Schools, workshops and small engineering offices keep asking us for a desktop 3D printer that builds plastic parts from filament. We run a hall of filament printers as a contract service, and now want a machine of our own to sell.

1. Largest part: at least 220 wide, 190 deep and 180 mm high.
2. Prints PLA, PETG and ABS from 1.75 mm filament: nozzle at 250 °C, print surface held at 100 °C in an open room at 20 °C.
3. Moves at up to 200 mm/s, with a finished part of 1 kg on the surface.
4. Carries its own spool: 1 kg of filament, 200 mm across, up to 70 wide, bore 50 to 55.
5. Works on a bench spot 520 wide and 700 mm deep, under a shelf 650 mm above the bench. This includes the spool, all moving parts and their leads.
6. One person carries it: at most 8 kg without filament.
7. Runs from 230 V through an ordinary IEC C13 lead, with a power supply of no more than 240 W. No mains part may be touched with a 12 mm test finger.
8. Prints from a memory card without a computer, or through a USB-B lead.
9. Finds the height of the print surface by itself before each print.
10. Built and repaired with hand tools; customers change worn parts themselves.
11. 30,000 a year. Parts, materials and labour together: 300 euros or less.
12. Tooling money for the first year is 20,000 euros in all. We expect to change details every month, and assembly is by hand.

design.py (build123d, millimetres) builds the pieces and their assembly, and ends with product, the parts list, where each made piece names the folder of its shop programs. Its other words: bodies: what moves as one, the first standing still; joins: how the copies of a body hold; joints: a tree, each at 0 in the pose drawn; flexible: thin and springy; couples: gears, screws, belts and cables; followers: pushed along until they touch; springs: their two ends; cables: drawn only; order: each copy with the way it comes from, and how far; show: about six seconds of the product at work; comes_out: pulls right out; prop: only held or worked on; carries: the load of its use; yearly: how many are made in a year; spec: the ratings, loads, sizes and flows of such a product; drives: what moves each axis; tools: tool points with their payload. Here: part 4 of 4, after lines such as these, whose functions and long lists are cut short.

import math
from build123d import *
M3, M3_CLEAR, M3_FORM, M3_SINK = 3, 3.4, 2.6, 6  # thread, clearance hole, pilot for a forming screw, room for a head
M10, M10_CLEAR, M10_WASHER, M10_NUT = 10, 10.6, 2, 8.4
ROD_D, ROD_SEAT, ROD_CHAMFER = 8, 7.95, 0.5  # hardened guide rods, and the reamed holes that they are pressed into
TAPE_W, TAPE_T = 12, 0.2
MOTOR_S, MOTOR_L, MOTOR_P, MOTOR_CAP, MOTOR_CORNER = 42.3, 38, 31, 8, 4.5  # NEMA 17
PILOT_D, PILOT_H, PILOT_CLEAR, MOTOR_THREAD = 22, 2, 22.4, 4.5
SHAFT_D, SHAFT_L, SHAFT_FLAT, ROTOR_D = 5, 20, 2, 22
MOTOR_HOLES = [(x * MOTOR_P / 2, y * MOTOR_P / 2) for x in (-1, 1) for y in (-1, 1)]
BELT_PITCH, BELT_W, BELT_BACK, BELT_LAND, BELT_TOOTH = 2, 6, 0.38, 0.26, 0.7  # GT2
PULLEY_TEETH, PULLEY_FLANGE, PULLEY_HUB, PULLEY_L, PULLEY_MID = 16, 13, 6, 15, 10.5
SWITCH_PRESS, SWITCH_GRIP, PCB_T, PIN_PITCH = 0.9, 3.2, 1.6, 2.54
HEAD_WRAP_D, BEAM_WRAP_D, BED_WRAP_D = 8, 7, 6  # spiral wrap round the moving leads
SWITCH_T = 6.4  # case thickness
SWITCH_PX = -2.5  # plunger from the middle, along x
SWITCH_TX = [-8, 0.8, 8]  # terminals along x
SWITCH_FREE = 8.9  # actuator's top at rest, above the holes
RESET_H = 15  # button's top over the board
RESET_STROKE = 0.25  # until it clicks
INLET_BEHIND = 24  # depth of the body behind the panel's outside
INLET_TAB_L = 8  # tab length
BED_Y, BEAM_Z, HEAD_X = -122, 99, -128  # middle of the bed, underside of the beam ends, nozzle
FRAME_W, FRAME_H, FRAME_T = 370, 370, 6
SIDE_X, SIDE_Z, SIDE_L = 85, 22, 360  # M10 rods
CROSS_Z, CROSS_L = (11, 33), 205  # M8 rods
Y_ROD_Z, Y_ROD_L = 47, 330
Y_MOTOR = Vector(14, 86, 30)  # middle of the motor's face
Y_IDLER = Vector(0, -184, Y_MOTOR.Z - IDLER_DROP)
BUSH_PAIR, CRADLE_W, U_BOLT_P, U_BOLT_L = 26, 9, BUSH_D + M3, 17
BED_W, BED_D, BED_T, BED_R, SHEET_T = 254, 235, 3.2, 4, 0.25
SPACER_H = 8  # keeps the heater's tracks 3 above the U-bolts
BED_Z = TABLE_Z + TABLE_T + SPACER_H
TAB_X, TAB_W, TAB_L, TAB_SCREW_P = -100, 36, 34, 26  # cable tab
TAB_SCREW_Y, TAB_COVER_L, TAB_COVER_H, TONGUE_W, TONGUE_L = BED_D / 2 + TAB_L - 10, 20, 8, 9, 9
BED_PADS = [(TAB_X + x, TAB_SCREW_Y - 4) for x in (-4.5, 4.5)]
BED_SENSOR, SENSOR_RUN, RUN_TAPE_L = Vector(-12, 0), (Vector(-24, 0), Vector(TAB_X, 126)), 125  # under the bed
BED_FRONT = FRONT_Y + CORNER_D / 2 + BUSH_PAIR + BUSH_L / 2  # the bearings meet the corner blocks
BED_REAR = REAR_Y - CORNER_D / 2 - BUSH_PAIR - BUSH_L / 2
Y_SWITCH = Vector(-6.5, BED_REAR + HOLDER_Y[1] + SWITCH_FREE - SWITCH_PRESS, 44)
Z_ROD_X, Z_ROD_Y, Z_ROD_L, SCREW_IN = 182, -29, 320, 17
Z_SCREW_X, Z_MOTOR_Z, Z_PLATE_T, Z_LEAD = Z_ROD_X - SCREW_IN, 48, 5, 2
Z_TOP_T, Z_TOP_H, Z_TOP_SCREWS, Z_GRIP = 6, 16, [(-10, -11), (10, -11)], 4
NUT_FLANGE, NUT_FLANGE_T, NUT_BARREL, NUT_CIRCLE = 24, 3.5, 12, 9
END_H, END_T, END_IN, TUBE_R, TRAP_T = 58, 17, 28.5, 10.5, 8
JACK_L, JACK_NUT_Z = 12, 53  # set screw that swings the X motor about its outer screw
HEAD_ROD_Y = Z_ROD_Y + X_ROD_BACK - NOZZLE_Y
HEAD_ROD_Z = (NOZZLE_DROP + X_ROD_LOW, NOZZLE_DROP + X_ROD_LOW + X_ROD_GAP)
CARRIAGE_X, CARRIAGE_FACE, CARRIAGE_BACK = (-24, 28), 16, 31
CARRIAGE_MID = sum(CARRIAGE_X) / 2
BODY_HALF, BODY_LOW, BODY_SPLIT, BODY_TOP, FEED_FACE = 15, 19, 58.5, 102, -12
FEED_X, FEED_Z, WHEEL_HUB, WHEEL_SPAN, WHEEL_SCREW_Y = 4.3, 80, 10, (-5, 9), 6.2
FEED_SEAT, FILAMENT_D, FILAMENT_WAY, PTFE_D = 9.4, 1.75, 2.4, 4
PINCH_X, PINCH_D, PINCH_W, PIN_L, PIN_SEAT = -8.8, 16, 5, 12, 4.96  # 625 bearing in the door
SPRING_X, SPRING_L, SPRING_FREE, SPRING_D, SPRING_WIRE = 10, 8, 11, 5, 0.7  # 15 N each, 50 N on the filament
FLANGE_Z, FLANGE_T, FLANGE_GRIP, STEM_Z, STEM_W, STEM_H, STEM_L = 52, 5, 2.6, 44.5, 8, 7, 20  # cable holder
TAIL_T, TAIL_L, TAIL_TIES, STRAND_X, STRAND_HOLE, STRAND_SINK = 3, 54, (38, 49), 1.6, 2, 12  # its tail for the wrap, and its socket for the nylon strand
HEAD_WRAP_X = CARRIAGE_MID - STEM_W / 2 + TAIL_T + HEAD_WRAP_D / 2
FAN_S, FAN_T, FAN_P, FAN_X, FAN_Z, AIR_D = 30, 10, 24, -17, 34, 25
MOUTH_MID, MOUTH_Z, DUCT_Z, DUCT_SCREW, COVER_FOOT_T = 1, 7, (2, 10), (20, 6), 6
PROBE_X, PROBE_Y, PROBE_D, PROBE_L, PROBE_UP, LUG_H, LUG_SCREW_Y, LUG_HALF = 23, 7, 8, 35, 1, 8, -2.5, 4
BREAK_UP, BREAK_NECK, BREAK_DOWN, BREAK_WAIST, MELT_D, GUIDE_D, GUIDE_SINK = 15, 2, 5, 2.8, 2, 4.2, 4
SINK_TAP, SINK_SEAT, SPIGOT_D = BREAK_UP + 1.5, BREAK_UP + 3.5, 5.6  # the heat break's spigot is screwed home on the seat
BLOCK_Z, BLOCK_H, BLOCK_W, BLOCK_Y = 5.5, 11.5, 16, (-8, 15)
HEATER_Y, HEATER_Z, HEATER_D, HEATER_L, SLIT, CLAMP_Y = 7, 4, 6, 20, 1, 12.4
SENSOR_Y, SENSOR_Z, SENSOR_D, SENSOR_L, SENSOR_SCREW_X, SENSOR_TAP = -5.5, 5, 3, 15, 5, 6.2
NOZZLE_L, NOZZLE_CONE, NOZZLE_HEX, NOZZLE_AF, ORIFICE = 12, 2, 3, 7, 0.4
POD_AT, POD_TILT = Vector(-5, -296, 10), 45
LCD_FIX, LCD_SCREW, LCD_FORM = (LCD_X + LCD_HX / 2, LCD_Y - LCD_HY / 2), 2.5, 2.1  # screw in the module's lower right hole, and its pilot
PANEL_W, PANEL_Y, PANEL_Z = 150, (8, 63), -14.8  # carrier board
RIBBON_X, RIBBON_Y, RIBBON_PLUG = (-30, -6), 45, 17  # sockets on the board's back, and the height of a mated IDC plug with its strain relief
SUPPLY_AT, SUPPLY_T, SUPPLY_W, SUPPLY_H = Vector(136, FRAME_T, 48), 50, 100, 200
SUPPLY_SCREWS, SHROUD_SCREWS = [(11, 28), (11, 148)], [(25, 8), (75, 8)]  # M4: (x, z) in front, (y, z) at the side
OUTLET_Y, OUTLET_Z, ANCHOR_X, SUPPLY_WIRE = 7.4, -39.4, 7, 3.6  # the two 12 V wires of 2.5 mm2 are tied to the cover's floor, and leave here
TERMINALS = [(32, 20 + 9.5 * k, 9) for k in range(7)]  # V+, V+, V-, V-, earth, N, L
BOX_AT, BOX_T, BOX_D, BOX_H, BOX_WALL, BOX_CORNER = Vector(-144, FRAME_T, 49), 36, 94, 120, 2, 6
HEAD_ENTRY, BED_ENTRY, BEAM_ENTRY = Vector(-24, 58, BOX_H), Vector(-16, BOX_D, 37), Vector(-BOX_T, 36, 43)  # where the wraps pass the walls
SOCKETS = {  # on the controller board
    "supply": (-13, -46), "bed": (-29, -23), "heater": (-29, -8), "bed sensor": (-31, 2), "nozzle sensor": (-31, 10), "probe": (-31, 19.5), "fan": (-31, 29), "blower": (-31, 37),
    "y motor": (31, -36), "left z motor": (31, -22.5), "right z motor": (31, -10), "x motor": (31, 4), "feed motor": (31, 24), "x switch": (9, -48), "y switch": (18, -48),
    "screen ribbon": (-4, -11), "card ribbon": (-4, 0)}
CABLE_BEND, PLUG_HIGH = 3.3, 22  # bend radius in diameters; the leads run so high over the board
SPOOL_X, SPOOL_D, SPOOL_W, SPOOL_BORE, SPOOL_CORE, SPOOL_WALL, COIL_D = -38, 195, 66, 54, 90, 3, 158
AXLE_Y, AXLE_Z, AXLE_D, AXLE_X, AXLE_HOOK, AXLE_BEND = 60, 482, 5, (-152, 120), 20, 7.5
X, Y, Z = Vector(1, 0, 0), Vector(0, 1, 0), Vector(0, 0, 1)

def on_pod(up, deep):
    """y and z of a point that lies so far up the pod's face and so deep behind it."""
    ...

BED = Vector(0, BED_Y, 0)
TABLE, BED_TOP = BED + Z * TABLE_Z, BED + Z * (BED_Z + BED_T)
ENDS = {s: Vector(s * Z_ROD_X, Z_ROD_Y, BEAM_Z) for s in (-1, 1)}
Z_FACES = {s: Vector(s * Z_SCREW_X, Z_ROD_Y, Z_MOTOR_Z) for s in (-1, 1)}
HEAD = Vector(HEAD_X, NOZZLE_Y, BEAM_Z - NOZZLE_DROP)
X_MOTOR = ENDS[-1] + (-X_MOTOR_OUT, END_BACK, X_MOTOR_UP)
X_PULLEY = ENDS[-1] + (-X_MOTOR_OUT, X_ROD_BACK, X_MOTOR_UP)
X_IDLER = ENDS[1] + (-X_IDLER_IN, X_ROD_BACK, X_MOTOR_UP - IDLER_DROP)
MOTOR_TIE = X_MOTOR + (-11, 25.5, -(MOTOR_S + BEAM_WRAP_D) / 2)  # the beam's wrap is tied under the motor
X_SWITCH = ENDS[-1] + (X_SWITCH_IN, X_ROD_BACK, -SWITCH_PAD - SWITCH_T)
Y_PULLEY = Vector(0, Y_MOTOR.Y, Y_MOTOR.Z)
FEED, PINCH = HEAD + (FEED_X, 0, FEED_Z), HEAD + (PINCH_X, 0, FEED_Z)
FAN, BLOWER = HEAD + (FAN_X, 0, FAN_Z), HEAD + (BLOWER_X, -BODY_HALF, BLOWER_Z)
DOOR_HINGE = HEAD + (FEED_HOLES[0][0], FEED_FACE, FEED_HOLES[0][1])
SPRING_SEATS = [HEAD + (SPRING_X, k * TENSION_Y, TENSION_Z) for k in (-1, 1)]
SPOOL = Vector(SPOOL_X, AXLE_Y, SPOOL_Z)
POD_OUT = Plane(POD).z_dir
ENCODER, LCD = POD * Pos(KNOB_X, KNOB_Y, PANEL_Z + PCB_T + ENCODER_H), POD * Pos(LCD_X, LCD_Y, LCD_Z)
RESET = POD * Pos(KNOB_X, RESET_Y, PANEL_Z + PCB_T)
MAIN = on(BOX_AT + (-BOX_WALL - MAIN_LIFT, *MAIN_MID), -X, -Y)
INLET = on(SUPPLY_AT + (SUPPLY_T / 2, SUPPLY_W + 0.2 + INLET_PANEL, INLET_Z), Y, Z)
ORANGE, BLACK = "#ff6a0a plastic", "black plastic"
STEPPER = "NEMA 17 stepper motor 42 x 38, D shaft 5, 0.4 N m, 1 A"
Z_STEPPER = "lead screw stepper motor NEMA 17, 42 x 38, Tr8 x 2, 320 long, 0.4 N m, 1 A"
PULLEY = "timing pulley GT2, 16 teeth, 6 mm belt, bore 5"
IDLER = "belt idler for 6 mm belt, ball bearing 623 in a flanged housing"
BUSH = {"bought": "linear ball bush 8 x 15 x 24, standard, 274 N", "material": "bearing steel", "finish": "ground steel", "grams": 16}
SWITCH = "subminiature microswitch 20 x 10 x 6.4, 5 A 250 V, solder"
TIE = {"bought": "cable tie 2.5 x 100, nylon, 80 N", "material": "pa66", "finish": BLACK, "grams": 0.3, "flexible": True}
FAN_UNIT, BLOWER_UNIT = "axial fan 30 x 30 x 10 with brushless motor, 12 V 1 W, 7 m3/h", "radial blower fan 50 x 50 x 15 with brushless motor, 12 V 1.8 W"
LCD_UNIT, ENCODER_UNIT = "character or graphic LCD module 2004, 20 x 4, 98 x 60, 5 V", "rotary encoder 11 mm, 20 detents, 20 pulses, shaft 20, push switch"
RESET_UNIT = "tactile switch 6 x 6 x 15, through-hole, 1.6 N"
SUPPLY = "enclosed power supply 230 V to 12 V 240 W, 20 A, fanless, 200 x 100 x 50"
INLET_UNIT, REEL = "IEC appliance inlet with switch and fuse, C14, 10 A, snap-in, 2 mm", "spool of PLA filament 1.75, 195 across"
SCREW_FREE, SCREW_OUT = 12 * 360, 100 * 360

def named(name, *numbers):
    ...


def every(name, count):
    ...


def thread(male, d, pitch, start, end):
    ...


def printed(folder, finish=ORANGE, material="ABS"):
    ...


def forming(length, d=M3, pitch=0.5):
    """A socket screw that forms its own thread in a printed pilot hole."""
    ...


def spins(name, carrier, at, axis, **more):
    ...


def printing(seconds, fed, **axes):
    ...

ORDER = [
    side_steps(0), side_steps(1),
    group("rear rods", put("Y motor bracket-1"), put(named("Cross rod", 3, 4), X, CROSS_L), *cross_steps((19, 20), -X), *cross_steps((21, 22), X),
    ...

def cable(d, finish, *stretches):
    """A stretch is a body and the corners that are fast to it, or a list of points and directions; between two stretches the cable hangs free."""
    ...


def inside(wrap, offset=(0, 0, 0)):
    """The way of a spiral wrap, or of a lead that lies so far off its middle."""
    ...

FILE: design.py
def over(socket, high=PLUG_HIGH, pin=0):
    return (MAIN * Pos(*SOCKETS[socket], PCB_T + high)).position + Y * pin


def plug(socket, pin=0):
    return over(socket, pin=pin), over(socket, 6, pin)


def on_head(*points):
    return ("head", *[HEAD + p for p in points])

def head_lead(d, finish, socket, x, z, *points, shift=Vector()):
    """From a part of the head, above or below the cable holder's stem, through the wrap and down into the box."""
    above, stem_end = z > STEM_Z, CARRIAGE_BACK + STEM_L
    behind, offset = (38.2 if above else 39.5), X * (0.6 * (x - CARRIAGE_MID)) + shift
    entry = HEAD_WRAP[-1][1] + offset - Z * 0.5
    off_tail = [(CARRIAGE_MID + 0.6, stem_end + 5, z)] if x < HEAD_WRAP_X - HEAD_WRAP_D / 2 else []
    way = [Vector(p) + shift for p in (*points, (x, behind, 78 if above else 13), (x, behind, z), (x, stem_end, z), *off_tail)]
    return cable(d, finish, on_head(*way), inside(HEAD_WRAP[1:], offset), ("frame", entry, entry - Z * (CABLE_BEND * d + 1), *[p + Z * (2.3 * shift.X) for p in plug(socket)]))


def head_pair(d, finishes, *route):
    """Two wires side by side."""
    return [head_lead(d, finish, *route, shift=Vector(1, 0.3, 0.2) * (k * d * 0.5)) for k, finish in zip((-1, 1), finishes)]


def from_floor(socket, y, pin=0):
    """Up through the notch in the box's floor."""
    x, z = over(socket).X, over(socket).Z
    return (x, y, 5), *([(x, y, max(BOX_AT.Z + 3, z - 30))] if y != over(socket, pin=pin).Y else []), *plug(socket, pin)


def z_lead(s):
    """From a Z motor, over the frame's low bar."""
    x = s * (Z_SCREW_X - MOTOR_S / 2 - 1.5)
    return (x + 2 * s, Z_ROD_Y, 15), (s * 131, Z_ROD_Y, 15), (s * 127, -12, 35), (s * 127, 20, 35)


def terminal(k, d):
    """The last stretch of a wire that lies under the supply's screw k."""
    return SUPPLY_AT + TERMINALS[k] + (d / 2, 0, -13), SUPPLY_AT + TERMINALS[k] + (d / 2, 0, 0)


def tab(x, z, reach):
    """The first stretch of a wire that is pushed on a tab of the mains inlet."""
    y = INLET.position.Y - INLET_BEHIND - INLET_TAB_L + 1
    return (x, y, z), (x, y - reach, z)


def behind_pod(x, up, deep):
    return (POD_AT.X + x, *on_pod(up, deep))


LEAD, RED, BLUE, EARTH, SLEEVED = "black rubber", "red rubber", "blue rubber", "#9acd32 rubber", "red glass fibre braid"
MOTOR_LEAD, PROBE_LEAD = 3, 2  # 4 x 0.25 and 3 x 0.08 mm2
THIN_WIRE, WIRE, HEATER_WIRE, MAINS_WIRE, BED_WIRE = 1, 1.4, 1.8, 2.2, 2.6  # 0.14, 0.25, 0.5, 0.75 and 1.5 mm2
# 415 hang free between the holder's tail and the box; the head at the top right takes 355 of them
HEAD_WRAP = [*[("head", HEAD + (HEAD_WRAP_X, CARRIAGE_BACK + y, STEM_Z), Y) for y in (TAIL_TIES[0] - 6, TAIL_TIES[0], TAIL_L)], ("head", HEAD + (7, 171, 49), (0.1, 1, 0.2)),
             ("frame", (-105, 197, 193), (-0.3, -0.1, 1)), ("frame", (-144, 158, 241), (-0.5, -0.8, 0.3)), ("frame", (-160, 84, 226), (0, -0.7, -0.7)),
             ("frame", BOX_AT + HEAD_ENTRY + Z * 7, -Z), ("frame", BOX_AT + HEAD_ENTRY - Z * 6, -Z)]
# 275 hang free between the motor's tie and the box; the beam at the top takes 235 of them
BEAM_WRAP = [("beam", MOTOR_TIE - Y * 6, Y), ("beam", MOTOR_TIE + Y * 6, Y), ("beam", MOTOR_TIE + (3, 45, -26), (-0.2, 0.6, -0.8)),
             ("frame", (-262, 79, 45), (-0.8, -0.5, -0.5)), ("frame", (-240, 27, 32), (0.8, -0.2, 0.5)), ("frame", (-210, 27, 73), (0, 0.6, 0.8)),
             ("frame", BOX_AT + BEAM_ENTRY - X * 5, X), ("frame", BOX_AT + BEAM_ENTRY + X * 3, X)]
BED_WRAP = [("bed", BED_TOP + (TAB_X, TAB_SCREW_Y + TAB_COVER_L / 2 - 3, 3), Y), ("bed", BED_TOP + (TAB_X, TAB_SCREW_Y + 40, 3), Y),
            ("bed", BED_TOP + (TAB_X - 30, TAB_SCREW_Y + 165, 10), -X), ("frame", BOX_AT + BED_ENTRY + Y * 50, -Y), ("frame", BOX_AT + BED_ENTRY - Y * 5, -Y)]
BESIDE_ROD, UNDER_ROD = (M10 + MOTOR_LEAD) / 2 - SIDE_X, SIDE_Z - M10 / 2 - 1
UNDER_BED, BEAM_END = BED + Z * (BED_Z - THIN_WIRE / 2), BOX_AT + BEAM_ENTRY
STRAND = HEAD + (CARRIAGE_MID + STRAND_X, CARRIAGE_BACK + STEM_L, STEM_Z)
CABLES = [
    # the filament, from the spool past the drive wheel into the melt
    cable(FILAMENT_D, "white plastic", ("frame", SPOOL + (-3, -COIL_D / 2 - 0.9, 0), SPOOL + (-4, -COIL_D / 2 - 0.9, -40)), on_head((7, 0, BODY_TOP + 11.5), (0, 0, BODY_TOP + 2.5), (0, 0, NOZZLE_CONE))),
    # head
    cable(HEAD_WRAP_D, LEAD, inside(HEAD_WRAP)),
    head_lead(MOTOR_LEAD, LEAD, "feed motor", 2.6, 49.5, (24, FEED_FACE - 33, FEED_Z), (37, FEED_FACE - 33, FEED_Z), (32, -4, 98), (12.5, 8, 98), (12.5, 29.5, 98)),
    *head_pair(THIN_WIRE, (RED, LEAD), "blower", 0.1, 49, (34, -17, 51), (34, -17, 70), (28, -5, 101), (12.5, 7, 101), (12.5, 29.5, 101)),
    head_lead(PROBE_LEAD, LEAD, "probe", 5.2, 49, (PROBE_X, PROBE_Y, PROBE_UP + PROBE_L), (PROBE_X, PROBE_Y, 43), (28, 1, 56), (28, 1, 95), (12.5, 9, 95), (12.5, 29.5, 95)),
    *head_pair(HEATER_WIRE, (SLEEVED, SLEEVED), "heater", 2.6, 39.9, (-HEATER_L / 2, HEATER_Y, BLOCK_Z + HEATER_Z), (-20, HEATER_Y, BLOCK_Z + HEATER_Z), (-18, 26, 11)),
    *head_pair(THIN_WIRE, (SLEEVED, SLEEVED), "nozzle sensor", 0, 40, (-SENSOR_L / 2, SENSOR_Y, BLOCK_Z + SENSOR_Z), (-23, SENSOR_Y, BLOCK_Z + SENSOR_Z), (-21, 29, 12)),
    *head_pair(THIN_WIRE, (RED, LEAD), "fan", 5.2, 40, (FAN_X - 1.5, 6, FAN_Z - FAN_S / 2), (FAN_X - 1.5, 6, 12.5), (-11, 24, 14)),
    cable(FILAMENT_D, "black plastic", ("head", STRAND - Y * STRAND_SINK, STRAND + Y * 2), inside(HEAD_WRAP[1:-3]),  # the nylon strand that stiffens the wrap
          inside([("frame", (-172, 100, 216), (-0.2, -0.7, -0.7)), ("frame", (-170, 64, 174), -Z), ("frame", (-170, 64, 163), -Z)])),
    # beam
    cable(BEAM_WRAP_D, LEAD, inside(BEAM_WRAP)),
    cable(MOTOR_LEAD, LEAD, inside([("beam", X_MOTOR + (0, 33, -20), -Z), ("beam", X_MOTOR + (5, 19, -36), -Y), ("beam", MOTOR_TIE + (8, -17, -5), (-0.8, 0, 0.6))]), inside(BEAM_WRAP[:-1], Z),
          ("frame", BEAM_END + Z, BEAM_END + (11, 0, 1), over("x motor", 15.4), over("x motor", 5))),
    *[cable(WIRE, LEAD, ("beam", X_SWITCH + (-8, -x, 3.2), X_SWITCH + (-50 - 2 * k, -x, 3.2), MOTOR_TIE + (-0.6 * pin, -17, -1.5), MOTOR_TIE + (-0.6 * pin, -7, -1.5)), inside(BEAM_WRAP[1:-1], (-0.6 * pin, 0, -1.5)),
            ("frame", BEAM_END + (0, 0.6 * pin, -1.5), BEAM_END + (10, 0.6 * pin, -1.5), over("x switch", 16.4, pin), over("x switch", 6, pin)))
      for k, (x, pin) in enumerate(zip(SWITCH_TX, (-PIN_PITCH / 2, PIN_PITCH / 2)))],
    # bed
    cable(BED_WRAP_D, LEAD, inside(BED_WRAP)),
    *[cable(BED_WIRE, finish, ("bed", BED_TOP + (*pad, 1.3), BED_TOP + (TAB_X + 1.4 * k, TAB_SCREW_Y + 4, 3), BED_TOP + (TAB_X + 1.4 * k, TAB_SCREW_Y + 8, 3)), inside(BED_WRAP[1:2], X * (1.4 * k)), inside(BED_WRAP[2:-1], Z * (-1.4 * k)),
            ("frame", BOX_AT + BED_ENTRY + (0, 6, -1.4 * k), BOX_AT + BED_ENTRY + (0, -5, -1.4 * k), over("bed", 6, 5) - Z * (2.5 * k), over("bed", 6, 3) - Z * (2.5 * k))) for k, pad, finish in zip((-1, 1), BED_PADS, (LEAD, RED))],
    *[cable(THIN_WIRE, LEAD, ("bed", *[UNDER_BED + p + Vector(k, k, 0) / 2 for p in (BED_SENSOR - X * 3, *SENSOR_RUN, (TAB_X, TAB_SCREW_Y - 0.5, 0), (TAB_X, TAB_SCREW_Y + 5, 5), (TAB_X, TAB_SCREW_Y + 8, 5))]),
            inside(BED_WRAP[1:2], (k / 2, 0, -1.7)), inside(BED_WRAP[2:], (-1.9, 0, k / 2)),
            ("frame", (-161.9, 94.5, 86 + k / 2), (-161.9, 91, 86 + k / 2), (-175.6, 91 + k / 2, 96), *[p + Z * (k * PIN_PITCH / 2) for p in plug("bed sensor")])) for k in (-1, 1)],
    # base
    cable(MOTOR_LEAD, LEAD, ("frame", Y_MOTOR + (33, 20, 0), (47, 117, SIDE_Z), (47, 131, SIDE_Z), (-42, 131, SIDE_Z), (-56, 112, SIDE_Z), (BESIDE_ROD, 86, SIDE_Z),
                             (BESIDE_ROD, 46, SIDE_Z), (BESIDE_ROD, 28, 5), *from_floor("y motor", 22))),
    *[cable(WIRE, LEAD, ("frame", Y_SWITCH + (-x, 8, 3.2), Y_SWITCH + (-x, 20 - 2 * k, 3.2), (-46, 103 - 2 * k, 40), (BESIDE_ROD + 1.4, 86, SIDE_Z + 1.5 * pin),
                         (BESIDE_ROD + 1.4, 48, SIDE_Z + 1.5 * pin), (BESIDE_ROD + 4, 35 + pin, 5), *from_floor("y switch", 35 + pin, pin)))
      for k, (x, pin) in enumerate(zip(SWITCH_TX, (-PIN_PITCH / 2, PIN_PITCH / 2)))],
    cable(MOTOR_LEAD, LEAD, ("frame", *z_lead(-1), (-175.6, 26, 28), (-175.6, 26, 58), *plug("left z motor"))),
    cable(MOTOR_LEAD, LEAD, ("frame", *z_lead(1), (108, 30, 5), *from_floor("right z motor", 30))),
    *[cable(1, "grey rubber", ("frame", behind_pod(x, RIBBON_Y, RIBBON_PLUG - PANEL_Z), behind_pod(x, RIBBON_Y + 6, RIBBON_PLUG - PANEL_Z), (-38 + 2 * k, -212, SIDE_Z), (-38 + 2 * k, -180, SIDE_Z), (-72, -162, UNDER_ROD - k),
                               (-SIDE_X, -150, UNDER_ROD - k), (-SIDE_X, -45, UNDER_ROD - k), (-101 + 2 * k, -25, 15), (-101 + 2 * k, -8, 32), (-101 + 2 * k, 44 + 2 * k, 32), (-178, 44 + 2 * k, 32), (-178, 44 + 2 * k, 70), *plug(socket)))
      for k, (x, socket) in enumerate(zip(RIBBON_X, ("screen ribbon", "card ribbon")))],
    # 12 V, along the back of the frame's low bar
    *[cable(SUPPLY_WIRE, finish, ("frame", *terminal(screw, SUPPLY_WIRE)[::-1], SUPPLY_AT + (x, y, OUTLET_Z), SUPPLY_AT + (-248 - 8 * k, y, OUTLET_Z),
                                   over("supply", 6, pin) - Z * (over("supply").Z - SUPPLY_AT.Z - OUTLET_Z), over("supply", 6, pin) - Z * 3))
      for k, (finish, screw, x, y, pin) in enumerate(((RED, 0, 30, OUTLET_Y + SUPPLY_WIRE / 2, 2.5), (LEAD, 2, 42, OUTLET_Y - SUPPLY_WIRE / 2, -2.5)))],
    # mains: earth, then live through the fuse and neutral, both over the switch
    cable(MAINS_WIRE, EARTH, ("frame", *tab(149.5, 26, 19), *terminal(4, MAINS_WIRE))),
    cable(MAINS_WIRE, "brown rubber", ("frame", *tab(145.5, 19, 11), *tab(171.5, 22, 11)[::-1])),
    cable(MAINS_WIRE, BLUE, ("frame", *tab(145.5, 33, 11), *tab(171.5, 30, 11)[::-1])),
    cable(MAINS_WIRE, "brown rubber", ("frame", *tab(178.5, 22, 18), (182, 62, 40), *terminal(6, MAINS_WIRE))),
    cable(MAINS_WIRE, BLUE, ("frame", *tab(178.5, 30, 13), *terminal(5, MAINS_WIRE))),
]


product = {
    "name": "Desktop filament printer, i3 MK2S pattern",
    "yearly": 30000,
    "pieces": {
        "Frame": {"folder": "frame", "material": "aluminium 6061-T6", "finish": "black paint"},
        "Y carriage": {"folder": "y_carriage", "material": "aluminium 6061-T6", "finish": "black paint"},
        "X rod": {"folder": "x_rod", "material": "hardened shaft steel", "finish": "ground steel"},
        "Y rod": {"folder": "y_rod", "material": "hardened shaft steel", "finish": "ground steel"},
        "Z rod": {"folder": "z_rod", "material": "hardened shaft steel", "finish": "ground steel"},
        "Corner": printed("corner"), "Y motor bracket": printed("y_motor_bracket"), "Y motor spacer": printed("y_motor_spacer"),
        "Y idler bracket": printed("y_idler_bracket"), "Y belt holder": printed("y_belt_holder"), "Supply foot": printed("supply_foot", BLACK),
        "Z foot left": printed("z_foot_left"), "Z foot right": printed("z_foot_right"), "Z top left": printed("z_top_left"), "Z top right": printed("z_top_right"),
        "Screw cap": printed("screw_cap", BLACK), "X motor end": printed("x_motor_end"), "X idler end": printed("x_idler_end"),
        "X carriage": printed("x_carriage"), "Extruder body": printed("extruder_body"), "Extruder cover": printed("extruder_cover"),
        "Idler door": printed("idler_door"), "Fan duct": printed("fan_duct"), "Cable holder": printed("cable_holder"),
        "Display cover": printed("display_cover"), "Display support": printed("display_support"), "Knob": printed("knob"),
        "Supply cover": printed("supply_cover", BLACK, "ABS, flame-retardant, UL 94 V-0"), "Controller box": printed("controller_box", BLACK), "Controller door": printed("controller_door", BLACK),
        "Bed cable cover": printed("bed_cable_cover", BLACK),
        "Spool arm": {"folder": "spool_arm", "material": "ABS", "finish": BLACK},
        "Spool axle": {"folder": "spool_axle", "material": "mild steel S235", "finish": "blackened steel"},
        "Heat sink": {"folder": "heat_sink", "material": "aluminium 6061-T6", "finish": "aluminium", "threads": [thread(False, 7, 1, (0, 0, 0), (0, 0, SINK_TAP))]},
        "Heat break": {"folder": "heat_break", "material": "stainless steel 303", "finish": "stainless steel",
                       "threads": [thread(True, 6, 1, (0, 0, 0), (0, 0, BREAK_DOWN)), thread(True, 7, 1, (0, 0, BREAK_DOWN + BREAK_NECK), (0, 0, BREAK_DOWN + BREAK_NECK + BREAK_UP))]},
        "Heater block": {"folder": "heater_block", "material": "aluminium 6061-T6", "finish": "aluminium", "threads": [thread(False, 6, 1, (0, 0, 0), (0, 0, BLOCK_H))]},
        "Nozzle": {"folder": "nozzle", "material": "brass C360", "finish": "brass", "threads": [thread(True, 6, 1, (0, 0, NOZZLE_CONE + NOZZLE_HEX + 1.5), (0, 0, NOZZLE_L))]},
        "Drive wheel": {"folder": "drive_wheel", "material": "stainless steel 303", "finish": "stainless steel"},
        "Tension spring": {"folder": "tension_spring", "material": "spring steel", "finish": "steel"},
        "Heated bed": {"folder": "heated_bed", "material": "FR4", "finish": "black"},
        "Print sheet": {"bought": "PEI print film 0.25, self-adhesive, die-cut", "material": "PEI", "finish": "clear", "grams": 19},
        "Controller board": {"folder": "controller_board", "material": "FR4", "finish": "green"},
        "Display board": {"folder": "display_board", "material": "FR4", "finish": "red"},

        "Side rod": {"bought": f"ROD M10x{SIDE_L}"}, "Side washer": {"bought": "ISO7089 M10"}, "Side nut": {"bought": "ISO4032 M10"}, "Jam nut": {"bought": "ISO4032 M10"},
        "Cross rod": {"bought": f"ROD M8x{CROSS_L}"}, "Cross washer": {"bought": "ISO7089 M8"}, "Cross nut": {"bought": "ISO4032 M8"},
        **{name: {"bought": f"ISO4762 M3x{length}", "finish": "zinc steel"} for name, length in (
            ("Y idler screw", 25), ("X idler screw", 18), ("Y motor screw", 10), ("X motor screw", 18), ("Holder screw", 12), ("Frame screw", 10), ("Z motor screw", 8), ("Lead nut screw", 16),
            ("Cable holder screw", 18), ("Cover screw", 35), ("Body screw", 16), ("Feed motor screw", 25), ("Tension screw", 40), ("Probe screw", 12), ("Foot screw", 16), ("Box screw", 12))},
        **{name: {"bought": "ISO4032 M3"} for name in ("Holder nut", "Beam nut", "Carriage nut", "Body nut", "Door nut", "Probe nut", "Foot nut", "Box nut", "Jack nut")},
        "Idler nut": {"bought": "ISO10511 M3"}, "U bolt nut": {"bought": "ISO10511 M3"}, "Idler washer": {"bought": "ISO7089 M3"},
        **{name: {"bought": size, "finish": "zinc steel"} for name, size in (
            ("Bed screw", "ISO10642 M3x6"), ("Spacer screw", "ISO10642 M3x10"), ("Supply screw", "ISO7380 M4x10"), ("Supply cover screw", "ISO7380 M4x8"))},
        "Heater screw": {"bought": "ISO7380 M3x10"}, "Jack screw": {"bought": f"ISO4026 M3x{JACK_L}"},
        "Pulley screw": {"bought": "ISO4026 M3x4"}, "Wheel screw": {"bought": "ISO4026 M3x3"}, "Thermistor screw": {"bought": "ISO4026 M3x3"}, "Door pin": {"bought": f"ISO2338 5x{PIN_L}"},
        "Switch screw": {"bought": "ISO4762 M2x12"}, "Switch nut": {"bought": "ISO4032 M2"}, "Tab screw": forming(10), "Fan screw": forming(16), "Blower screw": forming(20),
        "Display screw": forming(8), "Module screw": forming(8, LCD_SCREW, 0.45), "Board screw": forming(8), "Door screw": forming(10),
        "U bolt": {"bought": "U-bolt M3 for 15 mm", "material": "steel", "finish": "zinc steel", "threads": [thread(True, M3, 0.5, (k * U_BOLT_P / 2, 0, 6), (k * U_BOLT_P / 2, 0, U_BOLT_L)) for k in (-1, 1)]},
        "Bed spacer": {"bought": f"hexagon standoff M3 x {SPACER_H}, female-female, 5.5 across flats, brass", "material": "brass", "finish": "brass", "threads": [thread(False, M3, 0.5, (0, 0, 0), (0, 0, SPACER_H))]},
        "Hinge sleeve": {"bought": "aluminium round spacer M3 x 19, plain, outside 5", "material": "aluminium", "finish": "aluminium"},
        "Felt": {"bought": "self-adhesive felt pad 16 x 20 x 2", "material": "felt", "finish": "white felt", "grams": 0.2},
        **{f"{name} tie": TIE for name in ("Corner", "Bearing", "Rod", "Tongue", "Stem", "Head wrap", "Bed wrap", "Beam wrap", "Supply")},
        "Motor tie": {**TIE, "bought": "cable tie 2.5 x 200, nylon, 80 N", "grams": 0.6},
        "X bearing": BUSH, "Y bearing": BUSH, "Z bearing": BUSH,
        "Door bearing inner": {"bought": "BEARING 625"}, "Door bearing outer": {"bought": "BEARING 625"},
        "Motor": {"bought": STEPPER, "material": "laminated steel", "finish": "black paint", "grams": 215, "threads": [thread(False, M3, 0.5, (x, y, 0), (x, y, -MOTOR_THREAD)) for x, y in MOTOR_HOLES]},
        "Motor rotor": {"bought": STEPPER, "material": "steel", "finish": "ground steel", "grams": 60},
        "Motor case screws": {"bought": STEPPER, "material": "steel", "finish": "zinc steel", "grams": 1.2},
        "Z motor": {"bought": Z_STEPPER, "material": "laminated steel", "finish": "black paint", "grams": 215, "threads": [thread(False, M3, 0.5, (x, y, 0), (x, y, -MOTOR_THREAD)) for x, y in MOTOR_HOLES]},
        "Z lead screw": {"bought": Z_STEPPER, "material": "stainless steel 304", "finish": "stainless steel", "grams": 165, "threads": [thread(True, ROD_D, 2, (0, 0, 8), (0, 0, Z_ROD_L))]},
        "Z motor case screws": {"bought": Z_STEPPER, "material": "steel", "finish": "zinc steel", "grams": 1.2},
        "Lead nut": {"bought": "flanged nut Tr8 x 2, acetal", "material": "acetal (POM)", "finish": BLACK, "grams": 3, "threads": [thread(False, ROD_D, 2, (0, 0, -TRAP_T), (0, 0, NUT_FLANGE_T))]},
        "Pulley": {"bought": PULLEY, "material": "aluminium 6061", "finish": "aluminium", "grams": 3.3, "threads": [thread(False, M3, 0.5, (SHAFT_D / 2, 0, PULLEY_HUB / 2), (PULLEY_FLANGE / 2, 0, PULLEY_HUB / 2))]},
        "Idler hub": {"bought": IDLER, "material": "bearing steel", "finish": "steel", "grams": 1.3}, "Idler wheel": {"bought": IDLER, "material": "acetal (POM)", "finish": BLACK, "grams": 2},
        "Y belt": {"bought": "timing belt GT2, 6 wide, open, cut to 580", "material": "rubber", "finish": "black rubber", "grams": 4.3, "flexible": True},
        "X belt": {"bought": "timing belt GT2, 6 wide, open, cut to 790", "material": "rubber", "finish": "black rubber", "grams": 5.9, "flexible": True},
        "Switch": {"bought": SWITCH, "material": "pbt", "finish": BLACK, "grams": 1.3}, "Switch plunger": {"bought": SWITCH, "material": "pbt", "finish": "red plastic", "grams": 0.02},
        "Switch terminals": {"bought": SWITCH, "material": "brass", "finish": "silver-plated", "grams": 0.28},
        "Heater": {"bought": "cartridge heater 6 x 20, 12 V 40 W", "material": "stainless steel 304", "finish": "stainless steel", "grams": 4},
        "Nozzle thermistor": {"bought": "thermistor cartridge 100 k, 3 x 15", "material": "copper", "finish": "copper", "grams": 0.7},
        "Bed thermistor": {"bought": "bead thermistor 100 k under polyimide tape", "material": "glass", "finish": "#b8741a plastic", "grams": 0.2},
        "Lead tape": {"bought": f"polyimide tape {TAPE_W} wide, self-adhesive, cut to {RUN_TAPE_L}", "material": "polyimide", "finish": "#b8741a plastic", "grams": 0.2},
        "Guide tube": {"bought": "PTFE tube 4 x 2, 40 long, one end countersunk", "material": "PTFE", "finish": "white plastic"},
        "Fan": {"bought": FAN_UNIT, "material": "pbt, glass-filled", "finish": BLACK, "grams": 5.2}, "Fan rotor": {"bought": FAN_UNIT, "material": "pbt, glass-filled", "finish": "dark grey plastic", "grams": 3.6},
        "Blower": {"bought": BLOWER_UNIT, "material": "pbt, glass-filled", "finish": BLACK, "grams": 15}, "Blower rotor": {"bought": BLOWER_UNIT, "material": "pbt, glass-filled", "finish": "dark grey plastic", "grams": 10},
        "Probe": {"bought": "inductive proximity sensor M8 x 1, non-flush, range 4 mm, 5 V", "material": "brass", "finish": "nickel", "grams": 8},  # its range on steel; the bed's copper targets trip it at about half
        "LCD board": {"bought": LCD_UNIT, "material": "glass-filled epoxy board", "finish": "green", "grams": 17.9}, "LCD chips": {"bought": LCD_UNIT, "material": "epoxy", "finish": BLACK, "grams": 0.9},
        "Pin header": {"bought": "pin header 1x16, 2.54 mm pitch, short pins", "material": "pa6", "finish": BLACK, "grams": 0.8},
        "LCD bezel": {"bought": LCD_UNIT, "material": "mild steel", "finish": "black paint", "grams": 15}, "LCD screen": {"bought": LCD_UNIT, "material": "glass", "finish": "#1c2458 plastic", "grams": 34},
        "Encoder": {"bought": ENCODER_UNIT, "material": "zinc steel", "finish": "zinc steel", "grams": 4.5}, "Encoder shaft": {"bought": ENCODER_UNIT, "material": "aluminium", "finish": "aluminium", "grams": 1.4},
        "Reset switch": {"bought": RESET_UNIT, "material": "pa6", "finish": BLACK, "grams": 0.25}, "Reset button": {"bought": RESET_UNIT, "material": "pom", "finish": BLACK, "grams": 0.15},
        "Supply": {"bought": SUPPLY, "material": "aluminium", "finish": "aluminium", "grams": 290,
                   "threads": [thread(False, 4, 0.7, (x, 0, z), (x, 6, z)) for x, z in SUPPLY_SCREWS] + [thread(False, 4, 0.7, (0, y, z), (7, y, z)) for y, z in SHROUD_SCREWS]},
        "Supply works": {"bought": SUPPLY, "material": "ferrite and copper", "finish": "dark grey plastic", "grams": 360},
        "Inlet": {"bought": INLET_UNIT, "material": "pa6", "finish": BLACK, "grams": 27}, "Rocker": {"bought": INLET_UNIT, "material": "pc", "finish": "red plastic", "grams": 1.5},
        "Spool": {"bought": REEL, "material": "PS", "finish": BLACK, "grams": 220, "prop": True}, "Filament coil": {"bought": REEL, "material": "PLA", "finish": "white plastic", "grams": 750, "prop": True},
    },
    "bodies": {
        "frame": ["Frame-1"],
        "bed": ["Y carriage-1", *every("Y bearing", 3), *every("U bolt", 3), *every("U bolt nut", 6), "Y belt holder-1", *every("Holder screw", 2), *every("Holder nut", 2), *every("Bed spacer", 6),
                "Heated bed-1", *every("Bed screw", 6), *every("Spacer screw", 6), "Print sheet-1", "Bed thermistor-1", "Lead tape-1", "Bed cable cover-1", *every("Tab screw", 2), "Tongue tie-1"],
        "beam": ["X motor end-1", "X idler end-1", *every("Z bearing", 4), *every("Lead nut", 2), *every("Lead nut screw", 4), *every("Beam nut", 4), *every("X rod", 2), "Motor-2", "Motor case screws-2",
                 *every("X motor screw", 3), "Jack screw-1", "Jack nut-1", "Motor tie-1", "Idler hub-2", "X idler screw-1", "Idler nut-2", "X belt-1",
                 "Switch-2", "Switch terminals-2", *named("Switch screw", 3, 4), *named("Switch nut", 3, 4)],
        "head": ["X carriage-1", *every("X bearing", 3), *every("Bearing tie", 3), *every("Carriage nut", 3), "Cable holder-1", "Cable holder screw-1", *every("Stem tie", 2), "Extruder body-1", "Extruder cover-1",
                 *every("Cover screw", 2), "Body screw-1", "Body nut-1", "Motor-3", "Motor case screws-3", *every("Feed motor screw", 3), "Hinge sleeve-1",
                 *every("Tension spring", 2), "Heat sink-1", "Heat break-1", "Heater block-1", "Nozzle-1", "Heater-1",
                 "Nozzle thermistor-1", "Heater screw-1", "Thermistor screw-1", "Guide tube-1", "Fan-1", *every("Fan screw", 4), "Blower-1", *every("Blower screw", 3), "Fan duct-1",
                 "Probe-1", "Probe screw-1", "Probe nut-1"],
        "door": ["Idler door-1", "Door pin-1", "Door bearing inner-1", *every("Door nut", 2)], "tension 1": ["Tension screw-1"], "tension 2": ["Tension screw-2"],
        "y pulley": ["Motor rotor-1", "Pulley-1", "Pulley screw-1"], "y idler": ["Idler wheel-1"], "y switch": ["Switch plunger-1"],
        "x pulley": ["Motor rotor-2", "Pulley-2", "Pulley screw-2"], "x idler": ["Idler wheel-2"], "x switch": ["Switch plunger-2"],
        "left screw": ["Z lead screw-1", "Screw cap-1"], "right screw": ["Z lead screw-2", "Screw cap-2"],
        "feed": ["Motor rotor-3", "Drive wheel-1", "Wheel screw-1"], "pinch roller": ["Door bearing outer-1"], "fan": ["Fan rotor-1"], "blower": ["Blower rotor-1"],
        "knob": ["Encoder shaft-1", "Knob-1"], "reset": ["Reset button-1"], "rocker": ["Rocker-1"], "spool": ["Spool-1", "Filament coil-1"],
    },
    "joins": [
        *[[f"Felt-{n}", f"Corner-{n}", "glue"] for n in range(1, 5)],
        *[[f"Corner tie-{n}", other, "tie"] for n in range(1, 5) for other in (f"Corner-{n}", f"Y rod-{2 - n % 2}")],
        *[[f"Bearing tie-{n}", other, "tie"] for n in range(1, 4) for other in ("X carriage-1", f"X bearing-{n}")],
        *[["Y motor spacer-1", rod, "snap"] for rod in named("Cross rod", 3, 4)], *[[support, rod, "snap"] for support in every("Display support", 2) for rod in named("Cross rod", 1, 2)],
        *[[f"Z rod-{n}", f"Z {part} {hand}-1", "press"] for n, hand in ((1, "left"), (2, "right")) for part in ("foot", "top")],
        *[[rod, end, "press"] for rod in every("X rod", 2) for end in ("X motor end-1", "X idler end-1")],
        *[[f"Z bearing-{n}", "X motor end-1" if n < 3 else "X idler end-1", "snap" if n % 2 else "press"] for n in range(1, 5)],
        *[[f"Screw cap-{n}", f"Z lead screw-{n}", "press"] for n in (1, 2)],  # wound on, tight on the thread's crests
        *[[tie, "Side rod-1", "tie"] for tie in every("Rod tie", 4)], ["Tongue tie-1", "Bed cable cover-1", "tie"], ["Supply tie-1", "Supply cover-1", "tie"],
        *[[tie, "Cable holder-1", "tie"] for tie in every("Stem tie", 2)], ["Motor tie-1", "Motor-2", "tie"],
        ["Print sheet-1", "Heated bed-1", "glue"], ["Bed thermistor-1", "Heated bed-1", "glue"], ["Lead tape-1", "Heated bed-1", "glue"],
        ["Door pin-1", "Idler door-1", "press"],
        ["Probe-1", "Extruder body-1", "clamp"], ["Heater-1", "Heater block-1", "clamp"],
        ["LCD board-1", "Pin header-1", "solder"], ["Pin header-1", "Display board-1", "solder"], ["Encoder-1", "Display board-1", "solder"], ["Reset switch-1", "Display board-1", "solder"],
        ["Knob-1", "Encoder shaft-1", "press"],
        ["Inlet-1", "Supply cover-1", "snap"], *[[arm, "Frame-1", "snap"] for arm in every("Spool arm", 2)], *[["Spool axle-1", arm, "rests"] for arm in every("Spool arm", 2)],
    ],
    "joints": [
        {"name": "y", "type": "slide", "on": "frame", "moves": "bed", "at": (-SIDE_X, BED_Y, Y_ROD_Z), "axis": Y, "range": [BED_FRONT - BED_Y, BED_REAR - BED_Y]},
        {"name": "z", "type": "slide", "on": "frame", "moves": "beam", "at": ENDS[-1], "axis": Z, "range": [BED_TOP.Z + SHEET_T - HEAD.Z, FRAME_H - Z_TOP_H - END_H - BEAM_Z]},
        {"name": "x", "type": "slide", "on": "beam", "moves": "head", "at": HEAD + (0, HEAD_ROD_Y, HEAD_ROD_Z[1]), "axis": X,
         "range": [END_IN - Z_ROD_X - CARRIAGE_X[0] - HEAD_X, Z_ROD_X - END_IN - CARRIAGE_X[1] - HEAD_X]},
        spins("feed", "head", FEED, -Y),
        spins("y pulley", "frame", Y_PULLEY, -X), spins("y idler", "frame", Y_IDLER, -X), spins("x pulley", "beam", X_PULLEY, Y), spins("x idler", "beam", X_IDLER, Y),
        spins("left screw", "frame", Z_FACES[-1], -Z), spins("right screw", "frame", Z_FACES[1], -Z),
        *[{"name": f"tension {n}", "type": "screw", "on": "door", "moves": f"tension {n}", "at": seat, "axis": X, "pitch": 0.5, "range": [-360, SCREW_FREE], "comes_out": True} for n, seat in enumerate(SPRING_SEATS, 1)],
        spins("door", "head", DOOR_HINGE, -Y, range=[-1.9, 76], after={"x": 100, "tension 1": SCREW_OUT, "tension 2": SCREW_OUT}, holds_by=["Tension screw-1", "Door nut-1"]),
        spins("pinch roller", "door", PINCH, -Y),
        spins("fan", "head", FAN, -X), spins("blower", "head", BLOWER, -Y),
        spins("knob", "frame", ENCODER.position, POD_OUT),  # it is also pressed in by 0.5 to select
        {"name": "reset", "type": "slide", "on": "frame", "moves": "reset", "at": (RESET * Pos(0, 0, RESET_H)).position, "axis": -POD_OUT, "range": [0, RESET_STROKE]},
        spins("spool", "frame", (SPOOL_X, AXLE_Y, AXLE_Z), X, slack=True, range=[-1, 20]),  # it hangs on the axle, and turns all round about its own middle as filament is drawn off
        spins("rocker", "frame", (INLET * Pos(0, 14, 2)).position, X, range=[0, 18]),
        {"name": "y switch", "type": "slide", "on": "frame", "moves": "y switch", "at": Y_SWITCH + (-SWITCH_PX, -SWITCH_FREE, SWITCH_T / 2), "axis": Y, "range": [0, 1]},
        {"name": "x switch", "type": "slide", "on": "beam", "moves": "x switch", "at": X_SWITCH + (SWITCH_FREE, -SWITCH_PX, SWITCH_T / 2), "axis": -X, "range": [0, 1]},
    ],
    "couples": [
        # each belt is held in its slide's ribbed slot: 32 mm for a turn of the pulley
        {"follows": "y pulley", "drive": "y", "ratio": 360 / (PULLEY_TEETH * BELT_PITCH), "between": ["Pulley-1", "Y belt holder-1"], "belt": "Y belt-1"},
        {"follows": "x pulley", "drive": "x", "ratio": 360 / (PULLEY_TEETH * BELT_PITCH), "between": ["Pulley-2", "X carriage-1"], "belt": "X belt-1"},
        {"follows": "y idler", "drive": "y pulley", "between": ["Idler wheel-1", "Pulley-1"], "belt": "Y belt-1"},
        {"follows": "x idler", "drive": "x pulley", "between": ["Idler wheel-2", "Pulley-2"], "belt": "X belt-1"},
        {"follows": "left screw", "drive": "z", "ratio": 360 / Z_LEAD, "between": ["Z lead screw-1", "Lead nut-1"], "starts": 1},
        {"follows": "right screw", "drive": "z", "ratio": 360 / Z_LEAD, "between": ["Z lead screw-2", "Lead nut-2"], "starts": 1},
    ],
    "springs": [{"copy": f"Tension spring-{n}", "from": ["head", seat], "to": [f"tension {n}", seat + X * SPRING_L]} for n, seat in enumerate(SPRING_SEATS, 1)],
    "followers": [{"joint": "y switch", "between": ["Switch plunger-1", "Y belt holder-1"], "toward": -1}, {"joint": "x switch", "between": ["Switch plunger-2", "X carriage-1"], "toward": -1}],
    "drives": [
        {"joint": "y", "by": ["Motor-1", "Motor rotor-1"], "rated": 39, "peak": 78, "speed": 200},
        {"joint": "x", "by": ["Motor-2", "Motor rotor-2"], "rated": 39, "peak": 78, "speed": 200},
        {"joint": "z", "by": ["Z motor-1", "Z lead screw-1"], "rated": 190, "peak": 380, "speed": 12},  # both Z motors together, each on half the driver's current
        {"joint": "feed", "by": ["Motor-3", "Motor rotor-3"], "rated": 0.2, "peak": 0.4, "speed": 430},
        {"joint": "fan", "by": ["Fan-1", "Fan rotor-1"], "rated": 0.0003, "peak": 0.0005, "speed": 45000},
        {"joint": "blower", "by": ["Blower-1", "Blower rotor-1"], "rated": 0.001, "peak": 0.002, "speed": 30000},
    ],
    "tools": [{"on": "Nozzle-1", "at": HEAD, "payload_kg": 0}, {"on": "Print sheet-1", "at": BED_TOP, "payload_kg": 1}],
    # Rails: mains 230 V, 1.3 A, through the inlet's fuse and two-pole switch (which cuts all drives) to the supply; 12 V, 20 A from there on two 2.5 mm2 wires;
    #   on the controller it splits over three fuses: bed 15 A, heater and fans 5 A, motors 5 A; 5 V, 0.5 A for logic, probe and display comes from the motor branch.
    # Motors: Y, X and feed have an A4982 each (1 A, 2 A peak), the two Z motors share a fourth; each has a four-core lead. Y and Z follow the base, X the beam's wrap, feed the head's.
    # Heaters: bed 13 A (10 A when hot) through the bed's wrap, nozzle 3.3 A through the head's, each on its own transistor; fan 0.08 A and blower 0.15 A likewise, through the head's wrap.
    # Sensors: bed thermistor (bed's wrap) and nozzle thermistor (head's) on analogue inputs; probe (head's), X switch (beam's) and Y switch (base) on pulled-up inputs.
    # Display, encoder, card and the reset button, which switches drivers and heaters off while it is held: two ten-way ribbons along the left side rod.
    "cables": CABLES,
    "order": ORDER,
    "show": [{"move": {"x": 50, "y": 10, "z": -3.3}, "seconds": 0.8}, printing(1, 500, x=200), printing(0.9, 950, y=150), printing(1, 1450, x=50), printing(0.9, 1900, y=10),
             {"move": {"x": 125, "y": -20, "z": 190}, "seconds": 1.8}],
    "carries": [{"on": every("Spool arm", 2), "newtons": 13}, {"on": ["Print sheet-1"], "newtons": 10}],  # a full spool, and a print of 1 kg
    "spec": {"size": [420, 420, None], "grams": 7370, "volts": 230, "watts": 240, "hot": {"Heater-1": 300, "Heated bed-1": 120},  # grams: the printer's 6.4 kg, and the part-used spool on top
             "flows": [{"of": "air", "bar": 0.001, "in": HEAD + (0, -23, MOUTH_Z + 2), "out": HEAD + (0, -15.5, 3.6), "bore": 1.5}]},
}
